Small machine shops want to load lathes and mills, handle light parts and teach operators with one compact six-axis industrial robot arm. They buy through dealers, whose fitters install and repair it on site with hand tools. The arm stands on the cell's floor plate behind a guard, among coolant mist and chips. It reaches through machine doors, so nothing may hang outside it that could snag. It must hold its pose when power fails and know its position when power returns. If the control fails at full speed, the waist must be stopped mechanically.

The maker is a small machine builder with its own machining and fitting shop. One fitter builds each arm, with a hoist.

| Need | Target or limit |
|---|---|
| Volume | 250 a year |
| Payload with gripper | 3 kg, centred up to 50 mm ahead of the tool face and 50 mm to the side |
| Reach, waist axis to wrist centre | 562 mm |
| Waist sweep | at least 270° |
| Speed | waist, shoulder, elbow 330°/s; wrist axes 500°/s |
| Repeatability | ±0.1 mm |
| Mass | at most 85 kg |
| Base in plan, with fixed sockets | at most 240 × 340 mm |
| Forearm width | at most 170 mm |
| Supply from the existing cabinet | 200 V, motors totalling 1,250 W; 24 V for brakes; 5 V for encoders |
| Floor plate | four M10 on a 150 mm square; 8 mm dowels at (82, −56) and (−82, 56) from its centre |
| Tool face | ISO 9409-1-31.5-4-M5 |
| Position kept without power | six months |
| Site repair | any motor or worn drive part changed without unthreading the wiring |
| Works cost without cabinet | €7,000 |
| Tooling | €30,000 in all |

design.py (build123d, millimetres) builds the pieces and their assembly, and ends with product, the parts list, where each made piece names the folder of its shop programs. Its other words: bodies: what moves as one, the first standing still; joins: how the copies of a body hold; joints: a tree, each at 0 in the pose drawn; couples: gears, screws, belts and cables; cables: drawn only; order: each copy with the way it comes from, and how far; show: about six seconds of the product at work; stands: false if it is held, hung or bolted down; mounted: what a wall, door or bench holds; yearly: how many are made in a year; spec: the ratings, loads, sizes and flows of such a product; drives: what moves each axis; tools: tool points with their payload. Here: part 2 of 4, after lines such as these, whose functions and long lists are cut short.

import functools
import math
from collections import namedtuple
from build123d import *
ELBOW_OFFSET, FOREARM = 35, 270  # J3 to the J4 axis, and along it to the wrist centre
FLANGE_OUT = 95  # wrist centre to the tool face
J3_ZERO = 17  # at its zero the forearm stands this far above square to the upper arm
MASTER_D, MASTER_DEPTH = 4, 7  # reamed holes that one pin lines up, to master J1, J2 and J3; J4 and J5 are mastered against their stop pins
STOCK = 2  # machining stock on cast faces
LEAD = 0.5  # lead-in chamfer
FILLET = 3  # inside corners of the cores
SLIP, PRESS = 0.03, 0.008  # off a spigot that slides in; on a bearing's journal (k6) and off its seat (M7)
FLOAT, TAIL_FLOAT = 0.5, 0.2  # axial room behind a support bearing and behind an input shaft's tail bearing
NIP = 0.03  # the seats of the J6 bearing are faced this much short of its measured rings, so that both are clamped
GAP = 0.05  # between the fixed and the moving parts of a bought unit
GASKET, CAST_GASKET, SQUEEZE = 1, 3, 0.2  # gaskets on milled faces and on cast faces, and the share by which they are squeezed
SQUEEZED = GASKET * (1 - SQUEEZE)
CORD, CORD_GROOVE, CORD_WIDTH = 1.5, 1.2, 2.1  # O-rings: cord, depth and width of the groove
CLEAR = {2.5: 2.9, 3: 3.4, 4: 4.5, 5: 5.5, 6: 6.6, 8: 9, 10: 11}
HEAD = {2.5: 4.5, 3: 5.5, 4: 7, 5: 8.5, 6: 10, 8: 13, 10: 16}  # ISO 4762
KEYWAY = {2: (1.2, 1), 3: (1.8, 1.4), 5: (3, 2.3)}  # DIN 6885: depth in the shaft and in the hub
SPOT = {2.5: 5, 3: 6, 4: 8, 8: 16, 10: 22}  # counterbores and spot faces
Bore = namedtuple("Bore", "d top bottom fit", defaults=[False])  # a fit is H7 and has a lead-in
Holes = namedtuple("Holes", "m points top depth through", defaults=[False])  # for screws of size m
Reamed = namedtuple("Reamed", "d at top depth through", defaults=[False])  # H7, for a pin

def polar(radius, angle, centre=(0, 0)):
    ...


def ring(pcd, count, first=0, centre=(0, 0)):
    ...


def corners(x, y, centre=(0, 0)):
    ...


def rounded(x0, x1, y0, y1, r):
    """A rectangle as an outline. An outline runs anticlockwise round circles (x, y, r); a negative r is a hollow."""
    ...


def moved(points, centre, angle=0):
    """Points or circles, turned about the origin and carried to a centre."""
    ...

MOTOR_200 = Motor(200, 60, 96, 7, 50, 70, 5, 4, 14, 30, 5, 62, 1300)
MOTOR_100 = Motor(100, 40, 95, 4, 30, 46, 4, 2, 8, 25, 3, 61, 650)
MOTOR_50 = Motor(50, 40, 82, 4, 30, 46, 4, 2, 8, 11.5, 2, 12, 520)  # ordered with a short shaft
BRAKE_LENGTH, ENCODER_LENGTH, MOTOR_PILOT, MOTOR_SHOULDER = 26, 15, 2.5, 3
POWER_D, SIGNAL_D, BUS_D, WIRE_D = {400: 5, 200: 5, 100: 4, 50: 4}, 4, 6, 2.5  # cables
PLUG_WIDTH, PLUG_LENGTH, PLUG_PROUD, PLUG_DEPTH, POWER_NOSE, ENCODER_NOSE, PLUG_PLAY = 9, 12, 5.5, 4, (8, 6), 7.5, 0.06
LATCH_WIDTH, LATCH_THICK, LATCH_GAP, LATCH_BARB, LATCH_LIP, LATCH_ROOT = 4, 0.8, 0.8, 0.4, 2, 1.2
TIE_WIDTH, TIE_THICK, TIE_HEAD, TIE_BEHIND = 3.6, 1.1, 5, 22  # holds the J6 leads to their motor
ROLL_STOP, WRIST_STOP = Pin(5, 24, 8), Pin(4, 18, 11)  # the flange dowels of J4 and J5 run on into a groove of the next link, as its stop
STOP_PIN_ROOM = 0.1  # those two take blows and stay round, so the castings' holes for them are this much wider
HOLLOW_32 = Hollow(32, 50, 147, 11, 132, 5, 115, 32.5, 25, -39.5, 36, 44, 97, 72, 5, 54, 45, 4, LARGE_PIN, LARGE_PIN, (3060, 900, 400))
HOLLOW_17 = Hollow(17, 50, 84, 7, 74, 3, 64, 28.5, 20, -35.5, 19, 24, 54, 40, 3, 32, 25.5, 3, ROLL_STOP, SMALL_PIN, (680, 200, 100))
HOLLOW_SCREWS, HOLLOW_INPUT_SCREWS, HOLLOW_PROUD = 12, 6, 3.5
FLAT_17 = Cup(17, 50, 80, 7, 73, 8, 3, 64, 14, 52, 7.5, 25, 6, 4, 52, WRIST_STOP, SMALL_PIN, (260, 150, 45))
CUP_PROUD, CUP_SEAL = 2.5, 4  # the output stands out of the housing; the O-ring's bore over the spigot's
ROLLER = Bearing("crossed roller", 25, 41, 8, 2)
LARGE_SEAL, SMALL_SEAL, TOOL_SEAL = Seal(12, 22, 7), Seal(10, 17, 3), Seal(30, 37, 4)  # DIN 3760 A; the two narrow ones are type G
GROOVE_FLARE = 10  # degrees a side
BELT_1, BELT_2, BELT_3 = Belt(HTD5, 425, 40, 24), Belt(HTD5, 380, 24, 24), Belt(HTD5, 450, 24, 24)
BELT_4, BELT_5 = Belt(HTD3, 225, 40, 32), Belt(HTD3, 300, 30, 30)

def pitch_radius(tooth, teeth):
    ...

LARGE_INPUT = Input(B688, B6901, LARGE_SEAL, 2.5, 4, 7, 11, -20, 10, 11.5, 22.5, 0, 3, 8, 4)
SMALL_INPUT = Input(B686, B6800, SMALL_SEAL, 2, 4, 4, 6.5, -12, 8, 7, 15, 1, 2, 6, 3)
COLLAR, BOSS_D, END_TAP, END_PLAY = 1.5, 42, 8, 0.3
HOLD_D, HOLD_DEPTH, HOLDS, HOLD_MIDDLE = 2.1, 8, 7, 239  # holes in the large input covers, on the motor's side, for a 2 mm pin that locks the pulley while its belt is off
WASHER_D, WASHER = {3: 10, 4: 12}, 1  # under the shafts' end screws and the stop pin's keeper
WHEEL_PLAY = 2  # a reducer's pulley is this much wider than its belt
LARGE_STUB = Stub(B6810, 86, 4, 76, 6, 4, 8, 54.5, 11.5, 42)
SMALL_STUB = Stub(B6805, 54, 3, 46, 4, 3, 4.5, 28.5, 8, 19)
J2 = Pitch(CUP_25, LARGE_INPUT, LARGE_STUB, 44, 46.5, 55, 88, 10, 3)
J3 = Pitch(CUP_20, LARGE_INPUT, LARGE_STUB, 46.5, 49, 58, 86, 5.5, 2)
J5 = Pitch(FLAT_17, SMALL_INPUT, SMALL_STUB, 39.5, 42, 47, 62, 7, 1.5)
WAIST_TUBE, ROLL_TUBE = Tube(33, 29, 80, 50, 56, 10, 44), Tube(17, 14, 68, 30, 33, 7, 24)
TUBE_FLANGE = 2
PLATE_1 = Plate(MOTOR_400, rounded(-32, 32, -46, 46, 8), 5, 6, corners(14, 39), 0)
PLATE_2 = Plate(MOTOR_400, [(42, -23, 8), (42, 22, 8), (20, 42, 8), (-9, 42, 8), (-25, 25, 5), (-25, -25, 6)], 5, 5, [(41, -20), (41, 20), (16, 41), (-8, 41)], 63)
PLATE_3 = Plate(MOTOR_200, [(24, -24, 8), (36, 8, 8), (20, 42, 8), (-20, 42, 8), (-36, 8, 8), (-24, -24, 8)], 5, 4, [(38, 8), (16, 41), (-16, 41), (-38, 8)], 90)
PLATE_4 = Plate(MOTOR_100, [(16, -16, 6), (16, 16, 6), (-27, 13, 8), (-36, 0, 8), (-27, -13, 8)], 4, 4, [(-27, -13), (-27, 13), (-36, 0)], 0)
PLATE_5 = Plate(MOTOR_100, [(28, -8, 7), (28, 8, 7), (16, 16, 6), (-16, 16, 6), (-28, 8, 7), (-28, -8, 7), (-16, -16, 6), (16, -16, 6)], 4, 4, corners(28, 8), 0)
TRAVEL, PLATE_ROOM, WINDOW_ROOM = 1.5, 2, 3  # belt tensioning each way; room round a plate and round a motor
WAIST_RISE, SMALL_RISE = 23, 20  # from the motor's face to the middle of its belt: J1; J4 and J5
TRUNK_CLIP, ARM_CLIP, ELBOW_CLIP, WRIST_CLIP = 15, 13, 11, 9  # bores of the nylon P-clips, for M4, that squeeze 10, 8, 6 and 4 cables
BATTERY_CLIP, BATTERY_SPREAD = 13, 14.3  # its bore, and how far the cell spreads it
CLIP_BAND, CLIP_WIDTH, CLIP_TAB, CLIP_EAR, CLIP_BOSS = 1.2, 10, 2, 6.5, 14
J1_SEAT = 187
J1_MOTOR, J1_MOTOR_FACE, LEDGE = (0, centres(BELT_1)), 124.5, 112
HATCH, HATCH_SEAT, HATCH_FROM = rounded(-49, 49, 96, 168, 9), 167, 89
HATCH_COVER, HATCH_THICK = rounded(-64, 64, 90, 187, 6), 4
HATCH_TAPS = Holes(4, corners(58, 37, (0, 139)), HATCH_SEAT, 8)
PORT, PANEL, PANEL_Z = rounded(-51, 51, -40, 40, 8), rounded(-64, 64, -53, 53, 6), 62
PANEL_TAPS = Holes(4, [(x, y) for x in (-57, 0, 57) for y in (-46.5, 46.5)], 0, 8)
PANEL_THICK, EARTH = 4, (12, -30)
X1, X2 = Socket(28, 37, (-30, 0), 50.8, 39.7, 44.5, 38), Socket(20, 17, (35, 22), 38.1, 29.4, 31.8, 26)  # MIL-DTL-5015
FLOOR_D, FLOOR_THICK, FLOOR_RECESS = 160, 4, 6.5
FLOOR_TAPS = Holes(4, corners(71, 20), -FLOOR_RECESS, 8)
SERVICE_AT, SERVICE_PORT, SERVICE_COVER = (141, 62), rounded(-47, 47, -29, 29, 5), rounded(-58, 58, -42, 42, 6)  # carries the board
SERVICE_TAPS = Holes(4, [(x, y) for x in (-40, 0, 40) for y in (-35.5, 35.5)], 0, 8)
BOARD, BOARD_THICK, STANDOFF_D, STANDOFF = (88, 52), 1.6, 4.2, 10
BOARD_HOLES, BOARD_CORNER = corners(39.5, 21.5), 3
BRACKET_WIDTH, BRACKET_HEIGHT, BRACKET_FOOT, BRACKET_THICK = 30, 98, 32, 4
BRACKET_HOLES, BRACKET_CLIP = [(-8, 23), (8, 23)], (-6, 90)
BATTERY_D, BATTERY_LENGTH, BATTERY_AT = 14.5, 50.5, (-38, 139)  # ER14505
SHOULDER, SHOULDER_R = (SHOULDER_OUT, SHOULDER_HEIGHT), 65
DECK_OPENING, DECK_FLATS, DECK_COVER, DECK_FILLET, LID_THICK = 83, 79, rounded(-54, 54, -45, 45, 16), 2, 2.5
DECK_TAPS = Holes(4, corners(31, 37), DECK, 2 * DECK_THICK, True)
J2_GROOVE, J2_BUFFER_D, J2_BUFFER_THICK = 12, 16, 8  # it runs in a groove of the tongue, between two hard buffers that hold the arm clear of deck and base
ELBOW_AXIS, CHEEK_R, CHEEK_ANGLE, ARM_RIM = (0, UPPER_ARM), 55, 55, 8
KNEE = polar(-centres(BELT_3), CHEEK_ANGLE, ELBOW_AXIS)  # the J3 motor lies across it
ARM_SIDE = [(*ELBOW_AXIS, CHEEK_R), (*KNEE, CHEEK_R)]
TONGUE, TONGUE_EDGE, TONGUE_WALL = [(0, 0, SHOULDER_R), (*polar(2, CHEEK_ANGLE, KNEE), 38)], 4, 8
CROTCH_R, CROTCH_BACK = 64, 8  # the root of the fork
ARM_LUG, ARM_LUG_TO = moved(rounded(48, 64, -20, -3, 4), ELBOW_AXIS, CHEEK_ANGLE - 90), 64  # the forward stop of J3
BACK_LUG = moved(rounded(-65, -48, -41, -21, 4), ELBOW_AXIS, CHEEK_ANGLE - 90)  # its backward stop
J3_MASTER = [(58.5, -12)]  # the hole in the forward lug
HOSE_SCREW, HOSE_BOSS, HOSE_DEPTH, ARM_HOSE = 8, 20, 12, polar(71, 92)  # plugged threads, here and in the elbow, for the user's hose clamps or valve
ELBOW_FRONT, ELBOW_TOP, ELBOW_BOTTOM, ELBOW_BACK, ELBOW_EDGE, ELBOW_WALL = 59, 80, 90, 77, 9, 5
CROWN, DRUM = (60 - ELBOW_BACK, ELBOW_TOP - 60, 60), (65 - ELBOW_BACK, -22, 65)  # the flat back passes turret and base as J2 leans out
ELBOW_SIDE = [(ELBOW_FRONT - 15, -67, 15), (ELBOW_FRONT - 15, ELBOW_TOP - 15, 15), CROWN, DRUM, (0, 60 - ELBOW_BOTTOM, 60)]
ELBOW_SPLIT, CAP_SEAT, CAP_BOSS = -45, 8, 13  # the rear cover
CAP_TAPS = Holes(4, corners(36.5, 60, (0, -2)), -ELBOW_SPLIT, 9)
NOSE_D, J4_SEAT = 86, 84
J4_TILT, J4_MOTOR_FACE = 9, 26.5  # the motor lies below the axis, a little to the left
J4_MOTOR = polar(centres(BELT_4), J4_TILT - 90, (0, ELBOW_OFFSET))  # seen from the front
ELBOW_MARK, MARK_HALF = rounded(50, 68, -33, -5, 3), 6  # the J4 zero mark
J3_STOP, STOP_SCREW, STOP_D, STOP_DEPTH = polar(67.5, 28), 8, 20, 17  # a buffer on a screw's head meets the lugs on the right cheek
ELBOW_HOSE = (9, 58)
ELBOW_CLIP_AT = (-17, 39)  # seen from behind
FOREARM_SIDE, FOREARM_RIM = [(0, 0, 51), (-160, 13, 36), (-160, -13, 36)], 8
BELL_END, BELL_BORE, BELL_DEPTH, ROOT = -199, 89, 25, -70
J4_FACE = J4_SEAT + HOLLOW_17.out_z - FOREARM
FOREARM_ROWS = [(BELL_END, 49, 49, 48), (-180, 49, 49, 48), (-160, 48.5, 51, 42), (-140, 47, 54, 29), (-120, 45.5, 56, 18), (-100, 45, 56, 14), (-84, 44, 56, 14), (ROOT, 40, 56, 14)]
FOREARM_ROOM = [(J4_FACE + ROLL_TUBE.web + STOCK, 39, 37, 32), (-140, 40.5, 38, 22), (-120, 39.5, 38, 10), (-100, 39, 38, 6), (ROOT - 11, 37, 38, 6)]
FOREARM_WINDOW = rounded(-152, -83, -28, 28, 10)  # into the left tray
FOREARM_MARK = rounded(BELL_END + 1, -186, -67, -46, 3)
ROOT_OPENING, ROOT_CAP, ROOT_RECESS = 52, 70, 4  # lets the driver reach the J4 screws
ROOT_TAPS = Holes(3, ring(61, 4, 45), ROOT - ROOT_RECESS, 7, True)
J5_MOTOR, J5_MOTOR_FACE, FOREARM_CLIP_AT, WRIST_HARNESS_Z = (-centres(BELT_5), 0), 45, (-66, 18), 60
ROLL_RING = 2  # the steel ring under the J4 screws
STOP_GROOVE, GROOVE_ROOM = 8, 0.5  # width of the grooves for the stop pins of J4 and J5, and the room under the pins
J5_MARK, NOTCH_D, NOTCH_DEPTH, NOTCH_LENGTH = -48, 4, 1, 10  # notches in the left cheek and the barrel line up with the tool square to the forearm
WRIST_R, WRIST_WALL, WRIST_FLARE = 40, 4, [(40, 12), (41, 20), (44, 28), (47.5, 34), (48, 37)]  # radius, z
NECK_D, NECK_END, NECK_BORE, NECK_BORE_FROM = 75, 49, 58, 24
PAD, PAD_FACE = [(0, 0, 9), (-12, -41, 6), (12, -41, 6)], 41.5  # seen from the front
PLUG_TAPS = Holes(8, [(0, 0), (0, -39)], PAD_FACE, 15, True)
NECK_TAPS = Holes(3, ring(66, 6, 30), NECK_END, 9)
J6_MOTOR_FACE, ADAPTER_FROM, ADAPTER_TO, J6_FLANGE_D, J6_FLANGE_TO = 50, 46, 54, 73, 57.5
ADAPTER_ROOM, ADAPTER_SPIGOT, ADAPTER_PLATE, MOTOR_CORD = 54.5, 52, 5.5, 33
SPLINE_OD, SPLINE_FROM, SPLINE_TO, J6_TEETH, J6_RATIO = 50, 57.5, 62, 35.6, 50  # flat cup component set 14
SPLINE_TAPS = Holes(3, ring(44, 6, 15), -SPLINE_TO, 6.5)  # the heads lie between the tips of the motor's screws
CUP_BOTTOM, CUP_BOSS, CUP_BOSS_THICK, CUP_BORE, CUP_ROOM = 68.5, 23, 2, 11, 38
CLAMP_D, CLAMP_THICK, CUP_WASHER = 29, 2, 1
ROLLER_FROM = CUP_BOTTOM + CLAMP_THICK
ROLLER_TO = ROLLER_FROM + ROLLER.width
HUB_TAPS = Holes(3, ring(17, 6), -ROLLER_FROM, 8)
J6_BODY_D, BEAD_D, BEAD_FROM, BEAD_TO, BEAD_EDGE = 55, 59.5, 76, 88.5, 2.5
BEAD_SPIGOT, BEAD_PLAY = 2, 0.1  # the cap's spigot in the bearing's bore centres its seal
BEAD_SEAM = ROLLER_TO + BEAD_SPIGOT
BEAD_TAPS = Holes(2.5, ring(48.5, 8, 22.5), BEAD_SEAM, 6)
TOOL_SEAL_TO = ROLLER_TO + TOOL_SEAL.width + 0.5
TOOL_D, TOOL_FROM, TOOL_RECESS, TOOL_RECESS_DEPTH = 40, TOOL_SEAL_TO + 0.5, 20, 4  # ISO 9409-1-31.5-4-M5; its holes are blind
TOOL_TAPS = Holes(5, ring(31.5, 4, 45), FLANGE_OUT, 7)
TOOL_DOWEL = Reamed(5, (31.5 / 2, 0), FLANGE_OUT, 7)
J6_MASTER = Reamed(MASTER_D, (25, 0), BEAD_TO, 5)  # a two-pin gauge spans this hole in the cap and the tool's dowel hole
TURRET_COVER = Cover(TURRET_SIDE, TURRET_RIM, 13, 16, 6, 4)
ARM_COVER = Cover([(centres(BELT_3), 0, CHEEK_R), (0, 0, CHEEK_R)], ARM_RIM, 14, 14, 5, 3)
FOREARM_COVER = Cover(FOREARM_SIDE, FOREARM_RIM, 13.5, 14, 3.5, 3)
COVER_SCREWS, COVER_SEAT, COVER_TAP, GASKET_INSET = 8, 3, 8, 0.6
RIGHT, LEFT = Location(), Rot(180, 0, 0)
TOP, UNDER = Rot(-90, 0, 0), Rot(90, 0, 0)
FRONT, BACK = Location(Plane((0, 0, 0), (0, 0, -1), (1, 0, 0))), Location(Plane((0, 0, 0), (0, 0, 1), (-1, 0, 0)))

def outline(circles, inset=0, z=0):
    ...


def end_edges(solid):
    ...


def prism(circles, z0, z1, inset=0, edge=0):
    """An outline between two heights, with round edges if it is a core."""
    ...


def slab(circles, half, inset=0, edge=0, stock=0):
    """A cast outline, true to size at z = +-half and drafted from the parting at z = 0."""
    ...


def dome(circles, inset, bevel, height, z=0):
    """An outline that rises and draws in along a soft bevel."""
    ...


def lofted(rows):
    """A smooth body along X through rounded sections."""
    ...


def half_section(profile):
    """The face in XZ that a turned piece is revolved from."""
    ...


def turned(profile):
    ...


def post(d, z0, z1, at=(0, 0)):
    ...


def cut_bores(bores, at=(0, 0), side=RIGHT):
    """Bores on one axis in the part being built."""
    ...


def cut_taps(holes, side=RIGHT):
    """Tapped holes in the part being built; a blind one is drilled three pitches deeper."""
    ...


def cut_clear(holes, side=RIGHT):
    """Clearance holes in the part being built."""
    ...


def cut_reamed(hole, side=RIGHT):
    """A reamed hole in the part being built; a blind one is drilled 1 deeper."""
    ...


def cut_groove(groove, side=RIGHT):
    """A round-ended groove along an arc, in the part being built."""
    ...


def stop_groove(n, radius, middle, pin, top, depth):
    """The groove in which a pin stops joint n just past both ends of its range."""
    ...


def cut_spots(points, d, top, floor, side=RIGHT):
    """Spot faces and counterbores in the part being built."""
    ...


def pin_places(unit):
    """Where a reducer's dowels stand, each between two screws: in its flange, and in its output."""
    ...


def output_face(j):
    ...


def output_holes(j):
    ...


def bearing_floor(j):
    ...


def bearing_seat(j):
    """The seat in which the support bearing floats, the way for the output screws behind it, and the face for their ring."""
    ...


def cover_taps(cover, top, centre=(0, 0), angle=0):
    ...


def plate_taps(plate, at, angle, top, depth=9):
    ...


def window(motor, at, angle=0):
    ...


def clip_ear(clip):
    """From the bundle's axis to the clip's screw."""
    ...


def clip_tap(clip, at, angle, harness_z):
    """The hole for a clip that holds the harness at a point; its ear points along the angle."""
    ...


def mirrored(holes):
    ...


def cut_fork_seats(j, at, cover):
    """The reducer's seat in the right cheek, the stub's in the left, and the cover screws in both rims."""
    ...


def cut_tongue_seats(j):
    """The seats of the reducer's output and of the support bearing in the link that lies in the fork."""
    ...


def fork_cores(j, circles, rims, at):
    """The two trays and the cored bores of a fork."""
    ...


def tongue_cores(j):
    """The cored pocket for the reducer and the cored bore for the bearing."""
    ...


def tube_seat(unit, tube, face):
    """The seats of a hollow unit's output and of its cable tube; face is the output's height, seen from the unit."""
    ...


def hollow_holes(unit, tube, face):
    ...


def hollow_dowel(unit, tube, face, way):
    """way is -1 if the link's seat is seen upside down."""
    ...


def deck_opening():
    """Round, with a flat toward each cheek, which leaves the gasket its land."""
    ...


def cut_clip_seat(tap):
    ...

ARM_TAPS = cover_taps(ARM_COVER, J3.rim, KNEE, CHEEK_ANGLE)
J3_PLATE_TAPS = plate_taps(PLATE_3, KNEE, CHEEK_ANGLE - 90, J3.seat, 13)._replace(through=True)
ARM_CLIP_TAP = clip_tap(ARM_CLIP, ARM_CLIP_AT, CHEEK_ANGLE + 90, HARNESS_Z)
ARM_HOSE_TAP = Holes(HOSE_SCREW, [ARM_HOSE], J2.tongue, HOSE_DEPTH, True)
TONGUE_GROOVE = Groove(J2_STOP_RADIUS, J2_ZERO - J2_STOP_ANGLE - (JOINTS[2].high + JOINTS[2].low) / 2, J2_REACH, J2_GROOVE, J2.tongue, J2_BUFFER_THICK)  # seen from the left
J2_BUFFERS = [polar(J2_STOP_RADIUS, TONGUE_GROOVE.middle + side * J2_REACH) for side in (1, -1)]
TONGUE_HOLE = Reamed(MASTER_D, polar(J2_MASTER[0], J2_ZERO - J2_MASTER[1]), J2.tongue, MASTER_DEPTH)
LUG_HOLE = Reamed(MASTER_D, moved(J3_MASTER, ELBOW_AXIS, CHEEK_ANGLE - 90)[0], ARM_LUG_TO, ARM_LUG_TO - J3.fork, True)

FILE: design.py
def arm_gap():
    """The room between the cheeks."""
    with BuildPart() as gap:
        with BuildSketch(Plane.XY.offset(-J3.fork)):
            add(outline(moved(rounded(0, 250, -80, 80, 10), KNEE, CHEEK_ANGLE)))
            with Locations(polar(-CROTCH_BACK, CHEEK_ANGLE, KNEE)):
                Circle(CROTCH_R, mode=Mode.SUBTRACT)
        extrude(amount=2 * J3.fork)
        fillet([e for e in end_edges(gap.part) if e.geom_type == GeomType.CIRCLE and abs(e.radius - CROTCH_R) < 0.01], FILLET)
    return gap.part


def arm_tongue():
    return slab(TONGUE, J2.tongue, edge=TONGUE_EDGE)


def arm_cheeks(stock=0):
    with BuildPart() as cheeks:
        add(slab(ARM_SIDE, J3.rim, stock=stock))
        add([dome(lug, 0, 1.5, ARM_LUG_TO - J3.fork, J3.fork) for lug in (ARM_LUG, BACK_LUG)])
    return cheeks.part


def arm_core():
    web = output_face(J2) - J2.web - STOCK
    with BuildPart() as channel:
        add(prism(TONGUE, TONGUE_WALL - J2.tongue, J2.tongue - TONGUE_WALL, TONGUE_WALL, FILLET))
        add(post(2 * SHOULDER_R, web, J2.tongue), mode=Mode.SUBTRACT)
        add(post(2 * SHOULDER_R, -J2.tongue, 6 - bearing_floor(J2)), mode=Mode.SUBTRACT)
        add(post(HOSE_BOSS, J2.tongue, J2.tongue - HOSE_DEPTH, ARM_HOSE), mode=Mode.SUBTRACT)
    with BuildPart() as knee:
        add(post(2 * (CHEEK_R - ARM_RIM) - 1, -J3.seat - 12, J3.fork - 2, KNEE))
        fillet(knee.edges().group_by(Axis.Z)[-1], FILLET)
    with BuildPart() as core:
        add([*fork_cores(J3, ARM_SIDE, (ARM_RIM, ARM_RIM), ELBOW_AXIS), *tongue_cores(J2), channel.part, knee.part])
        add(prism(window(MOTOR_200, KNEE, CHEEK_ANGLE), 0, J3.seat + 8))
        add(post(CLIP_BOSS, -J3.seat, -ARM_CLIP_TAP.top - STOCK, ARM_CLIP_TAP.points[0]), mode=Mode.SUBTRACT)
    return core.part


def make_upper_arm():
    with BuildPart() as arm:
        add(arm_cheeks())
        add(arm_gap(), mode=Mode.SUBTRACT)
        add(arm_tongue())
        add(arm_core(), mode=Mode.SUBTRACT)
        cut_tongue_seats(J2)
        cut_groove(TONGUE_GROOVE, LEFT)
        cut_spots(J2_BUFFERS, J2_BUFFER_D, J2.tongue, J2.tongue - J2_BUFFER_THICK, LEFT)
        cut_reamed(TONGUE_HOLE, LEFT)
        cut_reamed(LUG_HOLE)
        cut_taps(ARM_HOSE_TAP)
        cut_fork_seats(J3, ELBOW_AXIS, ARM_TAPS)
        add(prism(moved(PLATE_3.outline, KNEE, CHEEK_ANGLE - 90), J3.seat, J3.seat + 6, -PLATE_ROOM), mode=Mode.SUBTRACT)
        cut_taps(J3_PLATE_TAPS)
        cut_clip_seat(ARM_CLIP_TAP)
    return arm.part


# ================================================================ elbow housing and its rear cover
J4_AXIS = (0, ELBOW_OFFSET)
J4_SEATS = [Bore(HOLLOW_17.body, J4_SEAT, ELBOW_FRONT - ELBOW_WALL - 2, True)]
J4_TAPS = Holes(HOLLOW_17.screw, ring(HOLLOW_17.pcd, HOLLOW_SCREWS, 15, J4_AXIS), J4_SEAT, 7)
J4_BOSS_FACE = J4_MOTOR_FACE + PLATE_4.thick
J4_BOSS = moved([(*at, 6) for at in PLATE_4.points], J4_MOTOR, J4_TILT + 90)  # below the motor, so that nothing stands inside the belt
J4_DOWEL = Reamed(ROLL_STOP.d + STOP_PIN_ROOM, moved(pin_places(HOLLOW_17), J4_AXIS)[0], J4_SEAT, ROLL_STOP.out + 0.5)
J4_PLATE_TAPS = Holes(PLATE_4.screw, [(-x, y) for x, y in moved(PLATE_4.points, J4_MOTOR, J4_TILT + 90)], -J4_BOSS_FACE, 9)
J3_STOP_TAP = Holes(STOP_SCREW, [J3_STOP], J3.tongue - 0.5, STOP_DEPTH, True)
ELBOW_HOSE_TAP = Holes(HOSE_SCREW, [ELBOW_HOSE], J3.tongue, HOSE_DEPTH, True)
ELBOW_HOLE = Reamed(MASTER_D, moved(J3_MASTER, (0, 0), CHEEK_ANGLE - 90 - J3_ZERO)[0], J3.tongue, MASTER_DEPTH)
ELBOW_CLIP_TAP = clip_tap(ELBOW_CLIP, ELBOW_CLIP_AT, 180, 0)


@functools.cache
def elbow_drum():
    return slab(ELBOW_SIDE, J3.tongue, edge=ELBOW_EDGE)


@functools.cache
def elbow_room():
    with BuildPart() as room:
        add(prism(ELBOW_SIDE, ELBOW_WALL + 1 - J3.tongue, J3.tongue - ELBOW_WALL - 1, ELBOW_WALL, ELBOW_EDGE - 4))
        add([BACK * post(CAP_BOSS, -ELBOW_SPLIT - 15, ELBOW_BACK, at) for at in CAP_TAPS.points], mode=Mode.SUBTRACT)
    return room.part


def between(x0, x1):
    return Solid.make_box(x1 - x0, 400, 400, Plane((x0, -200, -200)))


def elbow_skin(stock=0):
    with BuildPart() as skin:
        add(elbow_drum())
        add(between(ELBOW_SPLIT - stock, J4_SEAT), mode=Mode.INTERSECT)
        add(FRONT * post(NOSE_D, ELBOW_FRONT - ELBOW_EDGE - 3, J4_SEAT + stock, J4_AXIS))
        add(slab(ELBOW_MARK, MARK_HALF, edge=2))
        add(slab([(x, J3_STOP[1], SPOT[STOP_SCREW] / 2 + 0.5) for x in (J3_STOP[0], ELBOW_FRONT - STOP_D)], J3.tongue))
    return skin.part


def elbow_core():
    with BuildPart() as core:
        add(elbow_room())
        add(post(J3.unit.pilot + 14, output_face(J3) - J3.web - STOCK, J3.tongue), mode=Mode.SUBTRACT)
        add(post(J3.stub.bearing.od + 12, -J3.tongue, 3 - bearing_floor(J3)), mode=Mode.SUBTRACT)
        add([post(HOSE_BOSS, J3.tongue, J3.tongue - HOSE_DEPTH, at) for at in (J3_STOP, ELBOW_HOSE, ELBOW_HOLE.at)], mode=Mode.SUBTRACT)
        add(FRONT * prism(J4_BOSS, J4_BOSS_FACE - STOCK, ELBOW_FRONT), mode=Mode.SUBTRACT)
        add(BACK * prism([(x, ELBOW_CLIP_AT[1], CLIP_BOSS / 2) for x in (ELBOW_CLIP_TAP.points[0][0], -J3.tongue)], ELBOW_CLIP_TAP.top, ELBOW_CLIP_TAP.top - CLIP_BOSS), mode=Mode.SUBTRACT)
        add([*tongue_cores(J3), FRONT * post(HOLLOW_17.body - 2 * STOCK, ELBOW_FRONT - 12, J4_SEAT + 8, J4_AXIS)])
    return core.part


def make_elbow_housing():
    with BuildPart() as elbow:
        add(elbow_skin())
        add(elbow_core(), mode=Mode.SUBTRACT)
        cut_tongue_seats(J3)
        cut_spots(J3_STOP_TAP.points, SPOT[STOP_SCREW], J3.tongue, J3_STOP_TAP.top)
        cut_taps(J3_STOP_TAP)
        cut_taps(ELBOW_HOSE_TAP)
        cut_reamed(ELBOW_HOLE)
        cut_bores(J4_SEATS, J4_AXIS, FRONT)
        cut_taps(J4_TAPS, FRONT)
        cut_reamed(J4_DOWEL, FRONT)
        add(FRONT * prism(J4_BOSS, J4_BOSS_FACE - STOCK - 1, J4_BOSS_FACE, -2), mode=Mode.SUBTRACT)
        cut_taps(J4_PLATE_TAPS, BACK)
        cut_taps(ELBOW_CLIP_TAP, BACK)
        cut_taps(CAP_TAPS, BACK)
    return elbow.part


CAP_RIM = ELBOW_SPLIT - SQUEEZED
CAP_EDGE = rounded(-J3.tongue, J3.tongue, *[y + side * math.sqrt(r**2 - (CAP_RIM - x) ** 2) for side, (x, y, r) in ((-1, DRUM), (1, CROWN))], ELBOW_EDGE + 1.5)  # seen along X
CAP_HOLES = Holes(CAP_TAPS.m, CAP_TAPS.points, CAP_SEAT - CAP_RIM, CAP_SEAT)


def make_elbow_cover():
    with BuildPart() as cover:
        add(elbow_drum())
        add(between(-2 * ELBOW_BACK, CAP_RIM), mode=Mode.INTERSECT)
        add(elbow_room(), mode=Mode.SUBTRACT)
        cut_spots(CAP_HOLES.points, SPOT[CAP_HOLES.m], ELBOW_BACK, CAP_HOLES.top, BACK)
        cut_clear(CAP_HOLES, BACK)
    return cover.part


# ================================================================ forearm
FOREARM_SEATS = [Bore(BELL_BORE, -BELL_END, -BELL_END - BELL_DEPTH), Bore(HOLLOW_17.body + 3, -BELL_END - BELL_DEPTH, 2 - J4_FACE), *tube_seat(HOLLOW_17, ROLL_TUBE, -J4_FACE)]
FOREARM_HOLES = hollow_holes(HOLLOW_17, ROLL_TUBE, -J4_FACE)
FOREARM_HEADS = Bore(ROOT_OPENING - 3, J4_FACE + ROLL_TUBE.web + 4, J4_FACE + ROLL_TUBE.web)
FOREARM_TAPS = cover_taps(FOREARM_COVER, J5.rim)
FOREARM_DOWEL = hollow_dowel(HOLLOW_17, ROLL_TUBE, -J4_FACE, 1)
BELL_FLOOR = FOREARM_SEATS[0].bottom
BELL_GROOVE = stop_groove(4, HOLLOW_17.pcd / 2, 90, ROLL_STOP, BELL_FLOOR, BELL_FLOOR - FOREARM + J4_SEAT + ROLL_STOP.length - ROLL_STOP.out + GROOVE_ROOM)
CHEEK_NOTCH = polar(FOREARM_SIDE[0][2] + NOTCH_D / 2 - NOTCH_DEPTH, -J5_MARK)  # seen from the left
J5_PLATE_TAPS = plate_taps(PLATE_5, J5_MOTOR, 180, J5_MOTOR_FACE, 8.5)
FOREARM_CLIP_TAP = clip_tap(WRIST_CLIP, FOREARM_CLIP_AT, 90, WRIST_HARNESS_Z)._replace(depth=WRIST_HARNESS_Z - J5.fork, through=True)


def forearm_body(stock=0):
    with BuildPart() as body:
        add(lofted(FOREARM_ROWS))
        if stock:
            extrude(body.faces().sort_by(Axis.X)[0], stock)
        add(slab(FOREARM_MARK, MARK_HALF, edge=2))
    return body.part


def forearm_cheeks(stock=0):
    with BuildPart() as cheeks:
        add(slab(FOREARM_SIDE, J5.rim, stock=stock))
        Box(3 * FOREARM, FOREARM, 2 * J5.fork, mode=Mode.SUBTRACT)
        fillet([e for e in cheeks.edges() if abs(abs(e.center().Z) - J5.fork) < 0.01], 2)
    return cheeks.part


def forearm_core():
    with BuildPart() as core:
        add([*fork_cores(J5, FOREARM_SIDE, (FOREARM_RIM, FOREARM_RIM), (0, 0)), lofted(FOREARM_ROOM)])
        add(prism(FOREARM_WINDOW, -J5.seat - 8, 0))
        add(prism(window(MOTOR_100, J5_MOTOR), 0, J5.seat + 8))
        add([FRONT * post(ROOT_OPENING, ROOT - 14, ROOT), FRONT * post(ROOT_CAP + 2, ROOT - ROOT_RECESS, ROOT + 2)])
        add(FRONT * post(ROLL_TUBE.spigot - 2 * STOCK, BELL_END, J4_FACE + 12))
        add(FRONT * post(BELL_BORE - 2 * STOCK, BELL_END - 8, BELL_END + BELL_DEPTH - STOCK))
        add(post(CLIP_BOSS, -J5.seat, -FOREARM_CLIP_TAP.top - STOCK, FOREARM_CLIP_TAP.points[0]), mode=Mode.SUBTRACT)
    return core.part


def make_forearm():
    with BuildPart() as forearm:
        add([forearm_body(), forearm_cheeks()])
        add(forearm_core(), mode=Mode.SUBTRACT)
        cut_bores(FOREARM_SEATS, side=BACK)
        cut_clear(FOREARM_HOLES, BACK)
        cut_reamed(FOREARM_DOWEL, BACK)
        cut_groove(BELL_GROOVE, BACK)
        cut_bores([FOREARM_HEADS], side=FRONT)
        cut_taps(ROOT_TAPS, FRONT)
        cut_fork_seats(J5, (0, 0), FOREARM_TAPS)
        cut_spots([CHEEK_NOTCH], NOTCH_D, J5.rim, J5.fork + 1, LEFT)
        add(prism(moved(PLATE_5.outline, J5_MOTOR), J5_MOTOR_FACE, J5.seat + 6, -PLATE_ROOM), mode=Mode.SUBTRACT)
        cut_taps(J5_PLATE_TAPS)
        cut_clip_seat(FOREARM_CLIP_TAP)
    return forearm.part


# ================================================================ wrist body
NECK_SEATS = [Bore(NECK_BORE, NECK_END, NECK_BORE_FROM, True)]
WRIST_GROOVE = stop_groove(5, FLAT_17.pcd / 2, 180 / FLAT_17.screws - 90, WRIST_STOP, J5.tongue, J5.tongue - J5.seat + WRIST_STOP.out + GROOVE_ROOM)
BARREL_NOTCH = polar(WRIST_R + NOTCH_D / 2 - NOTCH_DEPTH, -J5_MARK)  # seen from the left


def wrist_skin(stock=0):
    end = J5.tongue + stock
    with BuildPart() as skin:
        with BuildSketch(Plane.XZ):  # the barrel flares toward the reducer
            with BuildLine():
                flare = Spline(*WRIST_FLARE, tangents=((0, 1), (0, 1)))
                Polyline(flare @ 1, (WRIST_FLARE[-1][0], end), (0, end), (0, -end), (WRIST_R, -end), flare @ 0)
            make_face()
        revolve(axis=Axis.Z)
        add(UNDER * post(NECK_D, 0, NECK_END + stock))
        add(FRONT * dome(PAD, -4, 4, 12, PAD_FACE - 12) & UNDER * post(2 * NECK_D, -WRIST_R, NECK_END + stock))
    return skin.part


def wrist_core():
    with BuildPart() as core:
        add(post(2 * (WRIST_R - WRIST_WALL), 3 - bearing_floor(J5), output_face(J5) - J5.web - STOCK))
        fillet(core.edges().filter_by(GeomType.CIRCLE), FILLET)
        add([*tongue_cores(J5), UNDER * post(NECK_BORE - 2 * STOCK, 20, NECK_END + 8)])
    return core.part


def make_wrist_body():
    with BuildPart() as wrist:
        add(wrist_skin())
        add(wrist_core(), mode=Mode.SUBTRACT)
        cut_tongue_seats(J5)
        cut_groove(WRIST_GROOVE)
        cut_spots([BARREL_NOTCH], NOTCH_D, J5.tongue, J5.tongue - NOTCH_LENGTH, LEFT)
        cut_bores(NECK_SEATS, side=UNDER)
        cut_taps(NECK_TAPS, UNDER)
        cut_taps(PLUG_TAPS, FRONT)
    return wrist.part


# ================================================================ side covers: z = 0 is the rim
def cover_holes(cover):
    return cover_taps(cover, COVER_SEAT)._replace(depth=COVER_SEAT)


def cover_dome(cover):
    return dome(cover.outline, 0, cover.bevel, cover.height)


def cover_hollow(cover):
    return dome(cover.outline, cover.rim + 1, cover.bevel / 2, cover.height - cover.wall)


def side_cover(cover):
    with BuildPart() as part:
        add(cover_dome(cover))
        add(cover_hollow(cover), mode=Mode.SUBTRACT)
        cut_spots(cover_holes(cover).points, SPOT[cover.screw], cover.height, COVER_SEAT)
        cut_clear(cover_holes(cover))
    return part.part


def make_right_turret_cover():
    return side_cover(TURRET_COVER)


def make_left_turret_cover():
    return mirror(side_cover(TURRET_COVER), Plane.XZ)


def make_arm_cover():
    return side_cover(ARM_COVER)


def make_forearm_cover():
    return side_cover(FOREARM_COVER)


# ================================================================ pulleys and input shafts
def tip_radius(tooth, teeth):
    return pitch_radius(tooth, teeth) - tooth.over


def groove(tooth, teeth):
    """The outline of the groove on +X: a round bottom and flared flanks."""
    r, tip = tooth.groove / 2, tip_radius(tooth, teeth)
    flare = (tooth.deep + 0.5) * math.tan(math.radians(GROOVE_FLARE))
    return [(tip + r + 0.5, flare, r), (tip - tooth.deep + r, 0, r), (tip + r + 0.5, -flare, r)]


def cut_grooves(tooth, teeth, z0, z1):
    """The grooves of a pulley in the part being built."""
    cut = prism(groove(tooth, teeth), z0, z1)
    for first in (0, 1):
        add([Rot(0, 0, 360 * k / teeth) * cut for k in range(first, teeth, 2)], mode=Mode.SUBTRACT)


def cut_keyway(bore, key, z0, z1):
    """A hub's keyway on +X in the part being built."""
    add(Solid.make_box(bore / 2 + KEYWAY[key][1], key, z1 - z0, Plane((0, -key / 2, z0))), mode=Mode.SUBTRACT)


def key_shape(size, length):
    """A round-ended key; it lies along Z on its seat at x = 0."""
    with BuildPart() as key:
        with BuildSketch(Plane.YZ):
            SlotOverall(length, size, rotation=90)
        extrude(amount=size)
    return key.part


def wheel_width(belt):
    return belt.tooth.width + WHEEL_PLAY


def wheel_profile(belt, i):
    tip, bore, teeth_from = tip_radius(belt.tooth, belt.wheel), i.seat / 2, i.wheel_to - wheel_width(belt)
    hub = [(bore + 4, i.wheel_from), (bore + 4, teeth_from)] if teeth_from > i.wheel_from else []
    recess = [(WASHER_D[i.screw] / 2 + 0.5, z) for z in (i.wheel_to, i.wheel_to - i.sink)] if i.sink else []
    return [(bore, i.wheel_from, 0.3), *hub, (tip, teeth_from, 0.3), (tip, i.wheel_to, 0.3), *recess, (bore, i.wheel_to - i.sink)]


def wheel(belt, i):
    with BuildPart() as pulley:
        revolve(half_section(wheel_profile(belt, i)), Axis.Z)
        cut_grooves(belt.tooth, belt.wheel, i.wheel_to - wheel_width(belt), i.wheel_to)
        cut_keyway(i.seat, i.key, i.wheel_from, i.wheel_to)
    return pulley.part


def make_large_pulley():
    return wheel(BELT_2, LARGE_INPUT)


def make_small_pulley():
    return wheel(BELT_5, SMALL_INPUT)


# The pulley on a hollow unit: z = 0 is the face of the unit's input flange, web is the pulley's thickness under it
WAIST_WEB = J1_SEAT + HOLLOW_32.input_z - J1_MOTOR_FACE - WAIST_RISE + wheel_width(BELT_1) / 2
ROLL_WEB = J4_SEAT + HOLLOW_17.input_z - J4_MOTOR_FACE - SMALL_RISE + wheel_width(BELT_4) / 2


def ring_wheel_profile(belt, unit, web):
    tip, top = tip_radius(belt.tooth, belt.wheel), wheel_width(belt) - web
    return [(unit.bore / 2, -web, LEAD), (tip, -web, 0.3), (tip, top, 0.3), (unit.input / 2, top, 0.3), (unit.input / 2, 0), (unit.bore / 2, 0)]


def ring_wheel_holes(unit, web):
    return Holes(unit.input_screw, ring(unit.input_pcd, HOLLOW_INPUT_SCREWS), 0, web)


def ring_wheel(belt, unit, web):
    with BuildPart() as pulley:
        revolve(half_section(ring_wheel_profile(belt, unit, web)), Axis.Z)
        cut_grooves(belt.tooth, belt.wheel, -web, wheel_width(belt) - web)
        cut_clear(ring_wheel_holes(unit, web))
    return pulley.part


def make_waist_pulley():
    return ring_wheel(BELT_1, HOLLOW_32, WAIST_WEB)


def make_roll_pulley():
    return ring_wheel(BELT_4, HOLLOW_17, ROLL_WEB)


def shaft_foot(i):
    return i.hub + TAIL_FLOAT - i.tail.width


def shaft_end(i):
    return i.wheel_to - i.sink - END_PLAY


def keyseats(i):
    """The heights of the wave generator's key and of the pulley's."""
    return (i.hub - i.spigot - COLLAR) / 2, (i.wheel_from + shaft_end(i)) / 2


def shaft_profile(i, stock=0):
    """Tail journal, wave generator's seat (0.02 tight, against its thrust), collar, main journal, pulley's seat. stock is left for grinding."""
    tail, hub, main, seat = [d / 2 + stock for d in (i.tail.d + PRESS, i.seat + 0.02, i.main.d + PRESS, i.seat - 0.02)]
    collar, foot, end = i.main.d / 2 + 1.2, shaft_foot(i), shaft_end(i)
    return [(0, foot), (tail, foot, 0.3 + stock), (tail, foot + i.tail.width), (hub, foot + i.tail.width, 0.3 + stock), (hub, -i.spigot - COLLAR), (collar, -i.spigot - COLLAR), (collar, -i.spigot),
            (main, -i.spigot), (main, i.wheel_from, 0.3 + stock), (seat, i.wheel_from), (seat, end, 0.3 + stock), (0, end)]


def shaft_tap(i):
    return Holes(i.screw, [(0, 0)], shaft_end(i), END_TAP)


def key_floor(i):
    return i.seat / 2 - KEYWAY[i.key][0]


def input_shaft(i):
    with BuildPart() as shaft:
        revolve(half_section(shaft_profile(i)), Axis.Z)
        add([Pos(key_floor(i), 0, z) * key_shape(i.key, i.key_length) for z in keyseats(i)], mode=Mode.SUBTRACT)
        cut_taps(shaft_tap(i))
    return shaft.part


def make_large_input_shaft():
    return input_shaft(LARGE_INPUT)


def make_small_input_shaft():
    return input_shaft(SMALL_INPUT)


def input_cover_profile(j):
    """The main bearing goes in from below; the bore above its shoulder takes the shaft seal. A thin rim keeps the screw heads clear of the belt."""
    u, i = j.unit, j.input
    bore, throat, shoulder, step = (i.main.od - PRESS) / 2, i.seal.od / 2, i.main.width - i.spigot, u.pcd / 2 - u.screw - 0.5
    disc = [(step, i.rim), (step, i.cover, LEAD)] if i.cover > i.rim else []
    return [(bore, -i.spigot, LEAD), ((u.spigot - SLIP) / 2, -i.spigot, LEAD), ((u.spigot - SLIP) / 2, 0), (u.od / 2, 0, LEAD), (u.od / 2, i.rim, LEAD), *disc,
            (BOSS_D / 2, i.cover), (BOSS_D / 2, i.boss, LEAD), (throat, i.boss, 0.3), (throat, shoulder), (bore, shoulder)]


def input_cover_holes(j):
    return Holes(j.unit.screw, ring(j.unit.pcd, j.unit.screws), j.input.rim, j.input.rim)


def hold_places(belt):
    """Behind the pulley's grooves, and spaced a little wider than they are, so that one hole lines up wherever the pulley stops."""
    t, step = belt.tooth, 360 / belt.wheel * (1 + 1 / HOLDS)
    radius = tip_radius(t, belt.wheel) - t.deep + t.groove / 2
    return [polar(radius, HOLD_MIDDLE + step * (k - (HOLDS - 1) / 2)) for k in range(HOLDS)]


def input_cover(j):
    with BuildPart() as cover:
        revolve(half_section(input_cover_profile(j)), Axis.Z)
        cut_clear(input_cover_holes(j))
        if j.input is LARGE_INPUT:
            cut_spots(hold_places(BELT_2), HOLD_D, j.input.boss, j.input.boss - HOLD_DEPTH)
    return cover.part


def make_shoulder_input_cover():
    return input_cover(J2)


def make_elbow_input_cover():
    return input_cover(J3)


def make_wrist_input_cover():
    return input_cover(J5)


# ================================================================ stubs, cable tubes and motor plates
def stub_profile(s):
    pilot, journal, end = (s.bearing.od + 1) / 2 - SLIP, (s.bearing.d + PRESS) / 2, -s.journal - s.bearing.width
    return [(s.bore / 2, end, -1.5), (journal, end, LEAD), (journal, -s.journal), (s.shoulder / 2, -s.journal), (s.shoulder / 2, -s.pilot_length), (pilot, -s.pilot_length, LEAD),
            (pilot, 0), (s.flange / 2, 0), (s.flange / 2, s.thick, LEAD), (s.bore / 2, s.thick, -3)]


def stub_holes(s):
    return Holes(s.screw, ring(s.pcd, s.screws, 180 / s.screws), s.thick, s.thick)


def stub(s):
    with BuildPart() as part:
        revolve(half_section(stub_profile(s)), Axis.Z)
        cut_clear(stub_holes(s))
    return part.part


def make_large_stub():
    return stub(LARGE_STUB)


def make_small_stub():
    return stub(SMALL_STUB)


def tube_profile(t):
    """The flange is trapped on the unit's output; the spigot is 0.06 tight in the link."""
    spigot = (t.spigot + 0.06) / 2
    return [(t.bore / 2, -t.length, -0.8), (t.od / 2, -t.length, 0.3), (t.od / 2, 0), (t.flange / 2, 0), (t.flange / 2, TUBE_FLANGE), (spigot, TUBE_FLANGE),
            (spigot, t.web, LEAD), (t.bore / 2, t.web, (t.bore - t.mouth) / 2)]


def cable_tube(t):
    with BuildPart() as tube:
        revolve(half_section(tube_profile(t)), Axis.Z)
    return tube.part


def make_waist_tube():
    return cable_tube(WAIST_TUBE)

def make_roll_tube():
    return cable_tube(ROLL_TUBE)


def motor_holes(motor):
    return ring(motor.pcd, motor.screws, 135)


def plate_motor_taps(plate):
    return Holes(plate.motor.screw, motor_holes(plate.motor), plate.thick, plate.thick, True)


def motor_plate(plate):
    with BuildPart() as part:
        with BuildSketch():
            add(outline(plate.outline))
            Circle(plate.motor.pilot / 2 + 0.25, mode=Mode.SUBTRACT)
            with Locations(plate.points):
                SlotCenterToCenter(2 * TRAVEL, CLEAR[plate.screw], rotation=plate.slide, mode=Mode.SUBTRACT)
        extrude(amount=plate.thick)
        cut_taps(plate_motor_taps(plate))
    return part.part


def make_waist_motor_plate():
    return motor_plate(PLATE_1)


def make_shoulder_motor_plate():
    return motor_plate(PLATE_2)


def make_elbow_motor_plate():
    return motor_plate(PLATE_3)


def make_roll_motor_plate():
    return motor_plate(PLATE_4)


def make_small_motor_plate():
    return motor_plate(PLATE_5)


# ================================================================ J6: z runs from the wrist centre to the tool
ADAPTER_TOP = J6_MOTOR_FACE + ADAPTER_PLATE
ADAPTER_PROFILE = [(MOTOR_50.pilot / 2, J6_MOTOR_FACE, LEAD), (ADAPTER_ROOM / 2, J6_MOTOR_FACE), (ADAPTER_ROOM / 2, ADAPTER_FROM), ((NECK_BORE - SLIP) / 2, ADAPTER_FROM, LEAD),
                   ((NECK_BORE - SLIP) / 2, NECK_END), (J6_FLANGE_D / 2, NECK_END), (J6_FLANGE_D / 2, ADAPTER_TO), ((ADAPTER_SPIGOT - SLIP) / 2, ADAPTER_TO),
                   ((ADAPTER_SPIGOT - SLIP) / 2, ADAPTER_TOP, 0.3), (MOTOR_50.pilot / 2, ADAPTER_TOP)]
ADAPTER_TAPS = Holes(MOTOR_50.screw, moved(motor_holes(MOTOR_50), (0, 0), -90), ADAPTER_TOP, ADAPTER_PLATE, True)
ADAPTER_HOLES = Holes(NECK_TAPS.m, NECK_TAPS.points, ADAPTER_TO, ADAPTER_TO - NECK_END)

HOUSING_PROFILE = [(ADAPTER_SPIGOT / 2, ADAPTER_TO, 0.3), (J6_FLANGE_D / 2, ADAPTER_TO), (J6_FLANGE_D / 2, J6_FLANGE_TO, LEAD), (J6_BODY_D / 2, J6_FLANGE_TO),
                   (J6_BODY_D / 2, BEAD_FROM - 3), (BEAD_D / 2, BEAD_FROM + 1.5), (BEAD_D / 2, BEAD_SEAM), (ROLLER.od / 2, BEAD_SEAM, LEAD), (ROLLER.od / 2, ROLLER_FROM + NIP),
                   (CUP_ROOM / 2, ROLLER_FROM + NIP), (CUP_ROOM / 2, SPLINE_TO), (SPLINE_OD / 2, SPLINE_TO), (SPLINE_OD / 2, ADAPTER_TOP + 0.3, LEAD), (ADAPTER_SPIGOT / 2, ADAPTER_TOP + 0.3)]
HOUSING_HOLES = Holes(NECK_TAPS.m, NECK_TAPS.points, J6_FLANGE_TO, J6_FLANGE_TO - ADAPTER_TO)
J6_CORD = FLAT_17.spigot + CUP_SEAL  # the same O-ring as at J5

CAP_PROFILE = [(TOOL_SEAL.od / 2, ROLLER_TO), ((ROLLER.od - BEAD_PLAY) / 2, ROLLER_TO, 0.3), ((ROLLER.od - BEAD_PLAY) / 2, BEAD_SEAM), (BEAD_D / 2, BEAD_SEAM), (BEAD_D / 2, BEAD_TO, -BEAD_EDGE),
               (TOOL_D / 2 + 0.25, BEAD_TO), (TOOL_D / 2 + 0.25, TOOL_SEAL_TO), (TOOL_SEAL.od / 2, TOOL_SEAL_TO, 0.3)]
BEAD_HOLES = Holes(BEAD_TAPS.m, BEAD_TAPS.points, BEAD_TO - 3, BEAD_TO - 3 - BEAD_SEAM)

CUP_INSIDE = CUP_BOTTOM - CUP_BOSS_THICK
TOOL_PROFILE = [(0, CUP_INSIDE), ((CUP_BORE - SLIP) / 2, CUP_INSIDE, LEAD), ((CUP_BORE - SLIP) / 2, ROLLER_FROM), ((ROLLER.d + PRESS) / 2, ROLLER_FROM, LEAD), ((ROLLER.d + PRESS) / 2, ROLLER_TO - NIP),
                (TOOL_SEAL.d / 2, ROLLER_TO - NIP, LEAD), (TOOL_SEAL.d / 2, TOOL_FROM), (TOOL_D / 2, TOOL_FROM), (TOOL_D / 2, FLANGE_OUT, LEAD), (TOOL_RECESS / 2, FLANGE_OUT, LEAD),
                (TOOL_RECESS / 2, FLANGE_OUT - TOOL_RECESS_DEPTH), (0, FLANGE_OUT - TOOL_RECESS_DEPTH)]


def cut_cord_groove(bore, z0, z1):
    """An O-ring's groove in a face of the part being built."""
    add(turned([(bore / 2, z0), (bore / 2 + CORD_WIDTH, z0), (bore / 2 + CORD_WIDTH, z1), (bore / 2, z1)]), mode=Mode.SUBTRACT)


def make_j6_adapter():
    with BuildPart() as adapter:
        revolve(half_section(ADAPTER_PROFILE), Axis.Z)
        cut_cord_groove(MOTOR_CORD, J6_MOTOR_FACE, J6_MOTOR_FACE + CORD_GROOVE)
        cut_taps(ADAPTER_TAPS)
        cut_clear(ADAPTER_HOLES)
    return adapter.part


def make_j6_housing():
    with BuildPart() as housing:
        revolve(half_section(HOUSING_PROFILE), Axis.Z)
        cut_cord_groove(J6_CORD, ADAPTER_TO, ADAPTER_TO + CORD_GROOVE)
        cut_clear(HOUSING_HOLES)
        cut_taps(mirrored(SPLINE_TAPS), LEFT)
        cut_taps(BEAD_TAPS)
    return housing.part


def make_bearing_cap():
    with BuildPart() as cap:
        revolve(half_section(CAP_PROFILE), Axis.Z)
        cut_spots(BEAD_HOLES.points, SPOT[BEAD_HOLES.m], BEAD_TO, BEAD_HOLES.top)
        cut_clear(BEAD_HOLES)
        cut_reamed(J6_MASTER)
    return cap.part


def make_tool_flange():
    with BuildPart() as flange:
        revolve(half_section(TOOL_PROFILE), Axis.Z)
        cut_taps(TOOL_TAPS)
        cut_reamed(TOOL_DOWEL)
        cut_taps(mirrored(HUB_TAPS), LEFT)
    return flange.part


def hub_disc(d, thick):
    with BuildPart() as disc:
        with BuildSketch():
            Circle(d / 2)
            Circle(CUP_BORE / 2 + 0.15, mode=Mode.SUBTRACT)
            with Locations(HUB_TAPS.points):
                Circle(CLEAR[HUB_TAPS.m] / 2, mode=Mode.SUBTRACT)
        extrude(amount=thick)
    return disc.part


def make_clamp_disc():
    return hub_disc(CLAMP_D, CLAMP_THICK)


def make_cup_washer():
    return hub_disc(CUP_BOSS, CUP_WASHER)


# ================================================================ sheet pieces
BRACKET_AT = (-clip_ear(TRUNK_CLIP) - BRACKET_CLIP[0], TRUNK_CLIP / 2 + CLIP_BAND)  # its clip stands under the waist tube
BRACKET_TAP = Holes(4, [BRACKET_CLIP], 0, BRACKET_THICK, True)
BOTTOM_TAPS = Holes(4, moved(BRACKET_HOLES, BRACKET_AT), FLOOR_THICK, FLOOR_THICK, True)
BATTERY_TAP = Holes(4, [polar(clip_ear(BATTERY_SPREAD), 0, BATTERY_AT)], HATCH_THICK, HATCH_THICK, True)
SOCKET_TAPS = Holes(3, [at for x in (X1, X2) for at in corners(x.holes / 2, x.holes / 2, x.at)], PANEL_THICK, PANEL_THICK, True)
EARTH_TAP = Holes(4, [EARTH], PANEL_THICK, PANEL_THICK, True)


def disc_face(d, at=(0, 0)):
    return Face(Wire.make_circle(d / 2, Plane((*at, 0))))


def flat(face, thick, holes, *openings, taps=()):
    """A piece cut from sheet, with clearance holes for the given screws."""
    with BuildPart() as piece:
        with BuildSketch():
            add(face)
            for opening in openings:
                add(opening, mode=Mode.SUBTRACT)
            with Locations(holes.points):
                Circle(CLEAR[holes.m] / 2, mode=Mode.SUBTRACT)
        extrude(amount=thick)
        for tapped in taps:
            cut_taps(tapped)
    return piece.part


def make_bottom_plate():
    return flat(disc_face(FLOOR_D), FLOOR_THICK, FLOOR_TAPS, taps=[BOTTOM_TAPS])


def make_service_cover():
    return flat(outline(SERVICE_COVER), PANEL_THICK, SERVICE_TAPS, *[disc_face(STANDOFF_D, at) for at in BOARD_HOLES])


def clamp_ring(j):
    """Its outside is centred by the spot face that it lies in."""
    return flat(disc_face(bearing_seat(j)[-1].d - 0.5), j.ring, output_holes(j), disc_face(j.unit.out_pcd - CLEAR[j.unit.out_screw] - 2 * j.ring))


def make_shoulder_clamp_ring():
    return clamp_ring(J2)


def make_elbow_clamp_ring():
    return clamp_ring(J3)


def make_roll_clamp_ring():
    return flat(disc_face(FOREARM_HEADS.d - 0.5), ROLL_RING, FOREARM_HOLES, disc_face(ROLL_TUBE.spigot + 1))


def make_wrist_clamp_ring():
    return clamp_ring(J5)


def make_connector_panel():
    return flat(outline(PANEL), PANEL_THICK, PANEL_TAPS, *[disc_face(x.back + 0.5, x.at) for x in (X1, X2)], taps=[SOCKET_TAPS, EARTH_TAP])


def make_hatch_cover():
    return flat(outline(HATCH_COVER), HATCH_THICK, HATCH_TAPS, taps=[BATTERY_TAP])


def make_deck_cover():
    return flat(outline(DECK_COVER), LID_THICK, DECK_TAPS)


def make_root_cap():
    return flat(disc_face(ROOT_CAP), LID_THICK, ROOT_TAPS)


def make_cable_bracket():
    with BuildPart() as bracket:
        with BuildSketch(Plane.YZ) as side:
            Polygon((0, 0), (BRACKET_FOOT, 0), (BRACKET_FOOT, BRACKET_THICK), (BRACKET_THICK, BRACKET_THICK), (BRACKET_THICK, BRACKET_HEIGHT), (0, BRACKET_HEIGHT), align=None)
            for corner, radius in ((0, 2 * BRACKET_THICK), (BRACKET_THICK, BRACKET_THICK)):
                fillet(side.vertices().sort_by_distance((corner, corner))[0], radius)
        extrude(amount=BRACKET_WIDTH / 2, both=True)
        cut_clear(Holes(BOTTOM_TAPS.m, BRACKET_HOLES, BRACKET_THICK, BRACKET_THICK))
        cut_taps(BRACKET_TAP, UNDER)
    return bracket.part


def cover_gasket(cover):
    return flat(outline(cover.outline, GASKET_INSET), GASKET, cover_holes(cover), outline(cover.outline, cover.rim))


def make_turret_gasket():
    return cover_gasket(TURRET_COVER)


def make_arm_gasket():
    return cover_gasket(ARM_COVER)


def make_forearm_gasket():
    return cover_gasket(FOREARM_COVER)


def make_elbow_gasket():
    with BuildSketch() as opening:
        add(outline(CAP_EDGE, GASKET_INSET + ELBOW_WALL))
        with Locations(CAP_TAPS.points):
            Circle(CAP_BOSS / 2, mode=Mode.SUBTRACT)
    return flat(outline(CAP_EDGE, GASKET_INSET), GASKET, CAP_TAPS, opening.sketch)


def make_hatch_gasket():
    return flat(outline(HATCH_COVER), GASKET, HATCH_TAPS, outline(HATCH))


def make_panel_gasket():
    return flat(outline(PANEL), CAST_GASKET, PANEL_TAPS, outline(PORT))


def make_service_gasket():
    return flat(outline(SERVICE_COVER), CAST_GASKET, SERVICE_TAPS, outline(SERVICE_PORT))


def make_root_gasket():
    return flat(disc_face(ROOT_CAP), CAST_GASKET, ROOT_TAPS, disc_face(ROOT_OPENING))


def make_deck_gasket():
    return flat(outline(DECK_COVER), CAST_GASKET, DECK_TAPS, deck_opening())


def make_encoder_board():
    x, y = BOARD[0] / 2, BOARD[1] / 2
    return flat(outline(rounded(-x, x, -y, y, BOARD_CORNER)), BOARD_THICK, Holes(3, BOARD_HOLES, BOARD_THICK, BOARD_THICK))


# ================================================================ bought: motors
def brake_from(motor):
    return BRAKE_LENGTH + ENCODER_LENGTH - motor.length


def body_corners(motor):
    """The motor's body, with its corners cut away for the screw heads."""
    half = motor.frame / 2
    side = (motor.pcd - HEAD[motor.screw] - 1) / math.sqrt(2) - half
    return [at for k in range(4) for at in moved([(half, -side), (half, side)], (0, 0), 90 * k)]


def octagon(motor, z):
    return Face(Wire.make_polygon([(*at, z) for at in body_corners(motor)]))


def rotor_profile(motor, gap=0):
    neck, core, tail = motor.shaft / 2 + 1 + gap, 0.24 * motor.frame + 6 * gap, motor.shaft / 2 + gap
    front, back, end = gap - motor.flange - 4, brake_from(motor) + 4 - gap, 6 - motor.length - 6 * gap
    return [(0, end), (tail, end), (tail, back), (core, back), (core, front), (neck, front), (neck, MOTOR_SHOULDER),
            (motor.shaft / 2, MOTOR_SHOULDER), (motor.shaft / 2, motor.reach, LEAD), (0, motor.reach)]


def plug_seats(motor):
    """The power plug sits on the body's +X side and the encoder plug on the cut corner next to it: z looks out of the socket, x toward the tail."""
    return [Rot(0, 0, angle) * Pos(out, 0, -motor.plug) * FRONT for angle, out in ((0, motor.frame / 2), (45, (motor.pcd - HEAD[motor.screw] - 1) / 2))]


def plug_nose(power, play=0):
    """Each nose has a corner or a side cut away, so it goes in one way only."""
    with BuildPart() as nose:
        with BuildSketch() as face:
            if power:
                Rectangle(*[size + play for size in POWER_NOSE])
                chamfer(face.vertices().sort_by_distance(POWER_NOSE)[0], 1.5)
            else:
                Circle((ENCODER_NOSE + play) / 2)
                with Locations((play / 2 - 0.7, 0)):
                    Rectangle(ENCODER_NOSE, 2 * ENCODER_NOSE, mode=Mode.INTERSECT)
        extrude(amount=-PLUG_DEPTH)
    return nose.part


def motor_plug(power):
    """The end wall is slit free and runs on as a latch, whose barb springs under a lip of the socket."""
    head, back = -PLUG_LENGTH / 2, LATCH_THICK - PLUG_LENGTH / 2
    with BuildPart() as plug:
        extrude(outline(rounded(head, -head, -PLUG_WIDTH / 2, PLUG_WIDTH / 2, 1)), PLUG_PROUD)
        extrude(outline(rounded(back, back + LATCH_GAP, -PLUG_WIDTH, PLUG_WIDTH, 0.2)), PLUG_PROUD - LATCH_ROOT, mode=Mode.SUBTRACT)
        add(plug_nose(power))
        with BuildSketch(Plane.XZ):
            Polygon((back, 0), (head, 0), (head, -LATCH_LIP), (head - LATCH_BARB, -LATCH_LIP), (head + 0.2, -PLUG_DEPTH), (back, -PLUG_DEPTH), align=None)
        extrude(amount=LATCH_WIDTH / 2, both=True)
    return plug.part


def plug_socket(power):
    lip, back = -PLUG_LENGTH / 2 - PLUG_PLAY, LATCH_THICK + LATCH_GAP - PLUG_LENGTH / 2
    with BuildPart() as socket:
        add(plug_nose(power, PLUG_PLAY))
        with BuildSketch(Plane.XZ):
            Polygon((back, 0), (lip, 0), (lip, PLUG_PLAY - LATCH_LIP), (lip - LATCH_BARB, PLUG_PLAY - LATCH_LIP), (lip - LATCH_BARB, -PLUG_DEPTH), (back, -PLUG_DEPTH), align=None)
        extrude(amount=LATCH_WIDTH / 2 + PLUG_PLAY, both=True)
    return socket.part


def cut_sockets(motor):
    add([at * plug_socket(power) for at, power in zip(plug_seats(motor), (True, False))], mode=Mode.SUBTRACT)


def cable_tie():
    """Drawn shut round the J6 motor and its two leads, in the motor's frame."""
    leads = [(*tuple((at * Pos(0, 0, SIGNAL_D / 2)).position)[:2], SIGNAL_D / 2) for at in plug_seats(MOTOR_50)]
    first, _, *others = [(*at, 0.02) for at in body_corners(MOTOR_50)]
    with BuildPart() as tie:
        with BuildSketch(Plane.XY.offset(-TIE_BEHIND)):
            add(outline([first, *leads, *others], -TIE_THICK))
            with Locations((0, -MOTOR_50.frame / 2)):
                Rectangle(TIE_HEAD, 2 * (TIE_HEAD - TIE_THICK))
            add(outline([first, *leads, *others]), mode=Mode.SUBTRACT)
        extrude(amount=TIE_WIDTH / 2, both=True)
    return tie.part


def motor_stator(motor):
    with BuildPart() as stator:
        with BuildSketch():
            Rectangle(motor.frame, motor.frame)
            Circle((motor.pcd + HEAD[motor.screw] + 1) / 2, mode=Mode.INTERSECT)
        extrude(amount=-motor.flange)
        extrude(octagon(motor, 0), brake_from(motor), dir=(0, 0, 1))
        add(post(motor.pilot - SLIP, 0, MOTOR_PILOT))
        revolve(half_section(rotor_profile(motor, GAP)), Axis.Z, mode=Mode.SUBTRACT)
        cut_clear(Holes(motor.screw, motor_holes(motor), 0, motor.flange))
        cut_sockets(motor)
    return stator.part


J6_SHAFT_TAP = Holes(SMALL_INPUT.screw, [(0, 0)], MOTOR_50.reach, END_TAP)


def motor_rotor(motor):
    with BuildPart() as rotor:
        revolve(half_section(rotor_profile(motor)), Axis.Z)
        length = motor.reach - MOTOR_SHOULDER - 2
        add(Pos(motor.shaft / 2 - KEYWAY[motor.key][0], 0, (motor.reach + MOTOR_SHOULDER) / 2) * key_shape(motor.key, length))
        if motor == MOTOR_50:
            cut_taps(J6_SHAFT_TAP)
    return rotor.part


def motor_brake(motor):
    with BuildPart() as brake:
        extrude(octagon(motor, brake_from(motor)), -BRAKE_LENGTH, dir=(0, 0, 1))
        revolve(half_section(rotor_profile(motor, GAP)), Axis.Z, mode=Mode.SUBTRACT)
        cut_sockets(motor)
    return brake.part
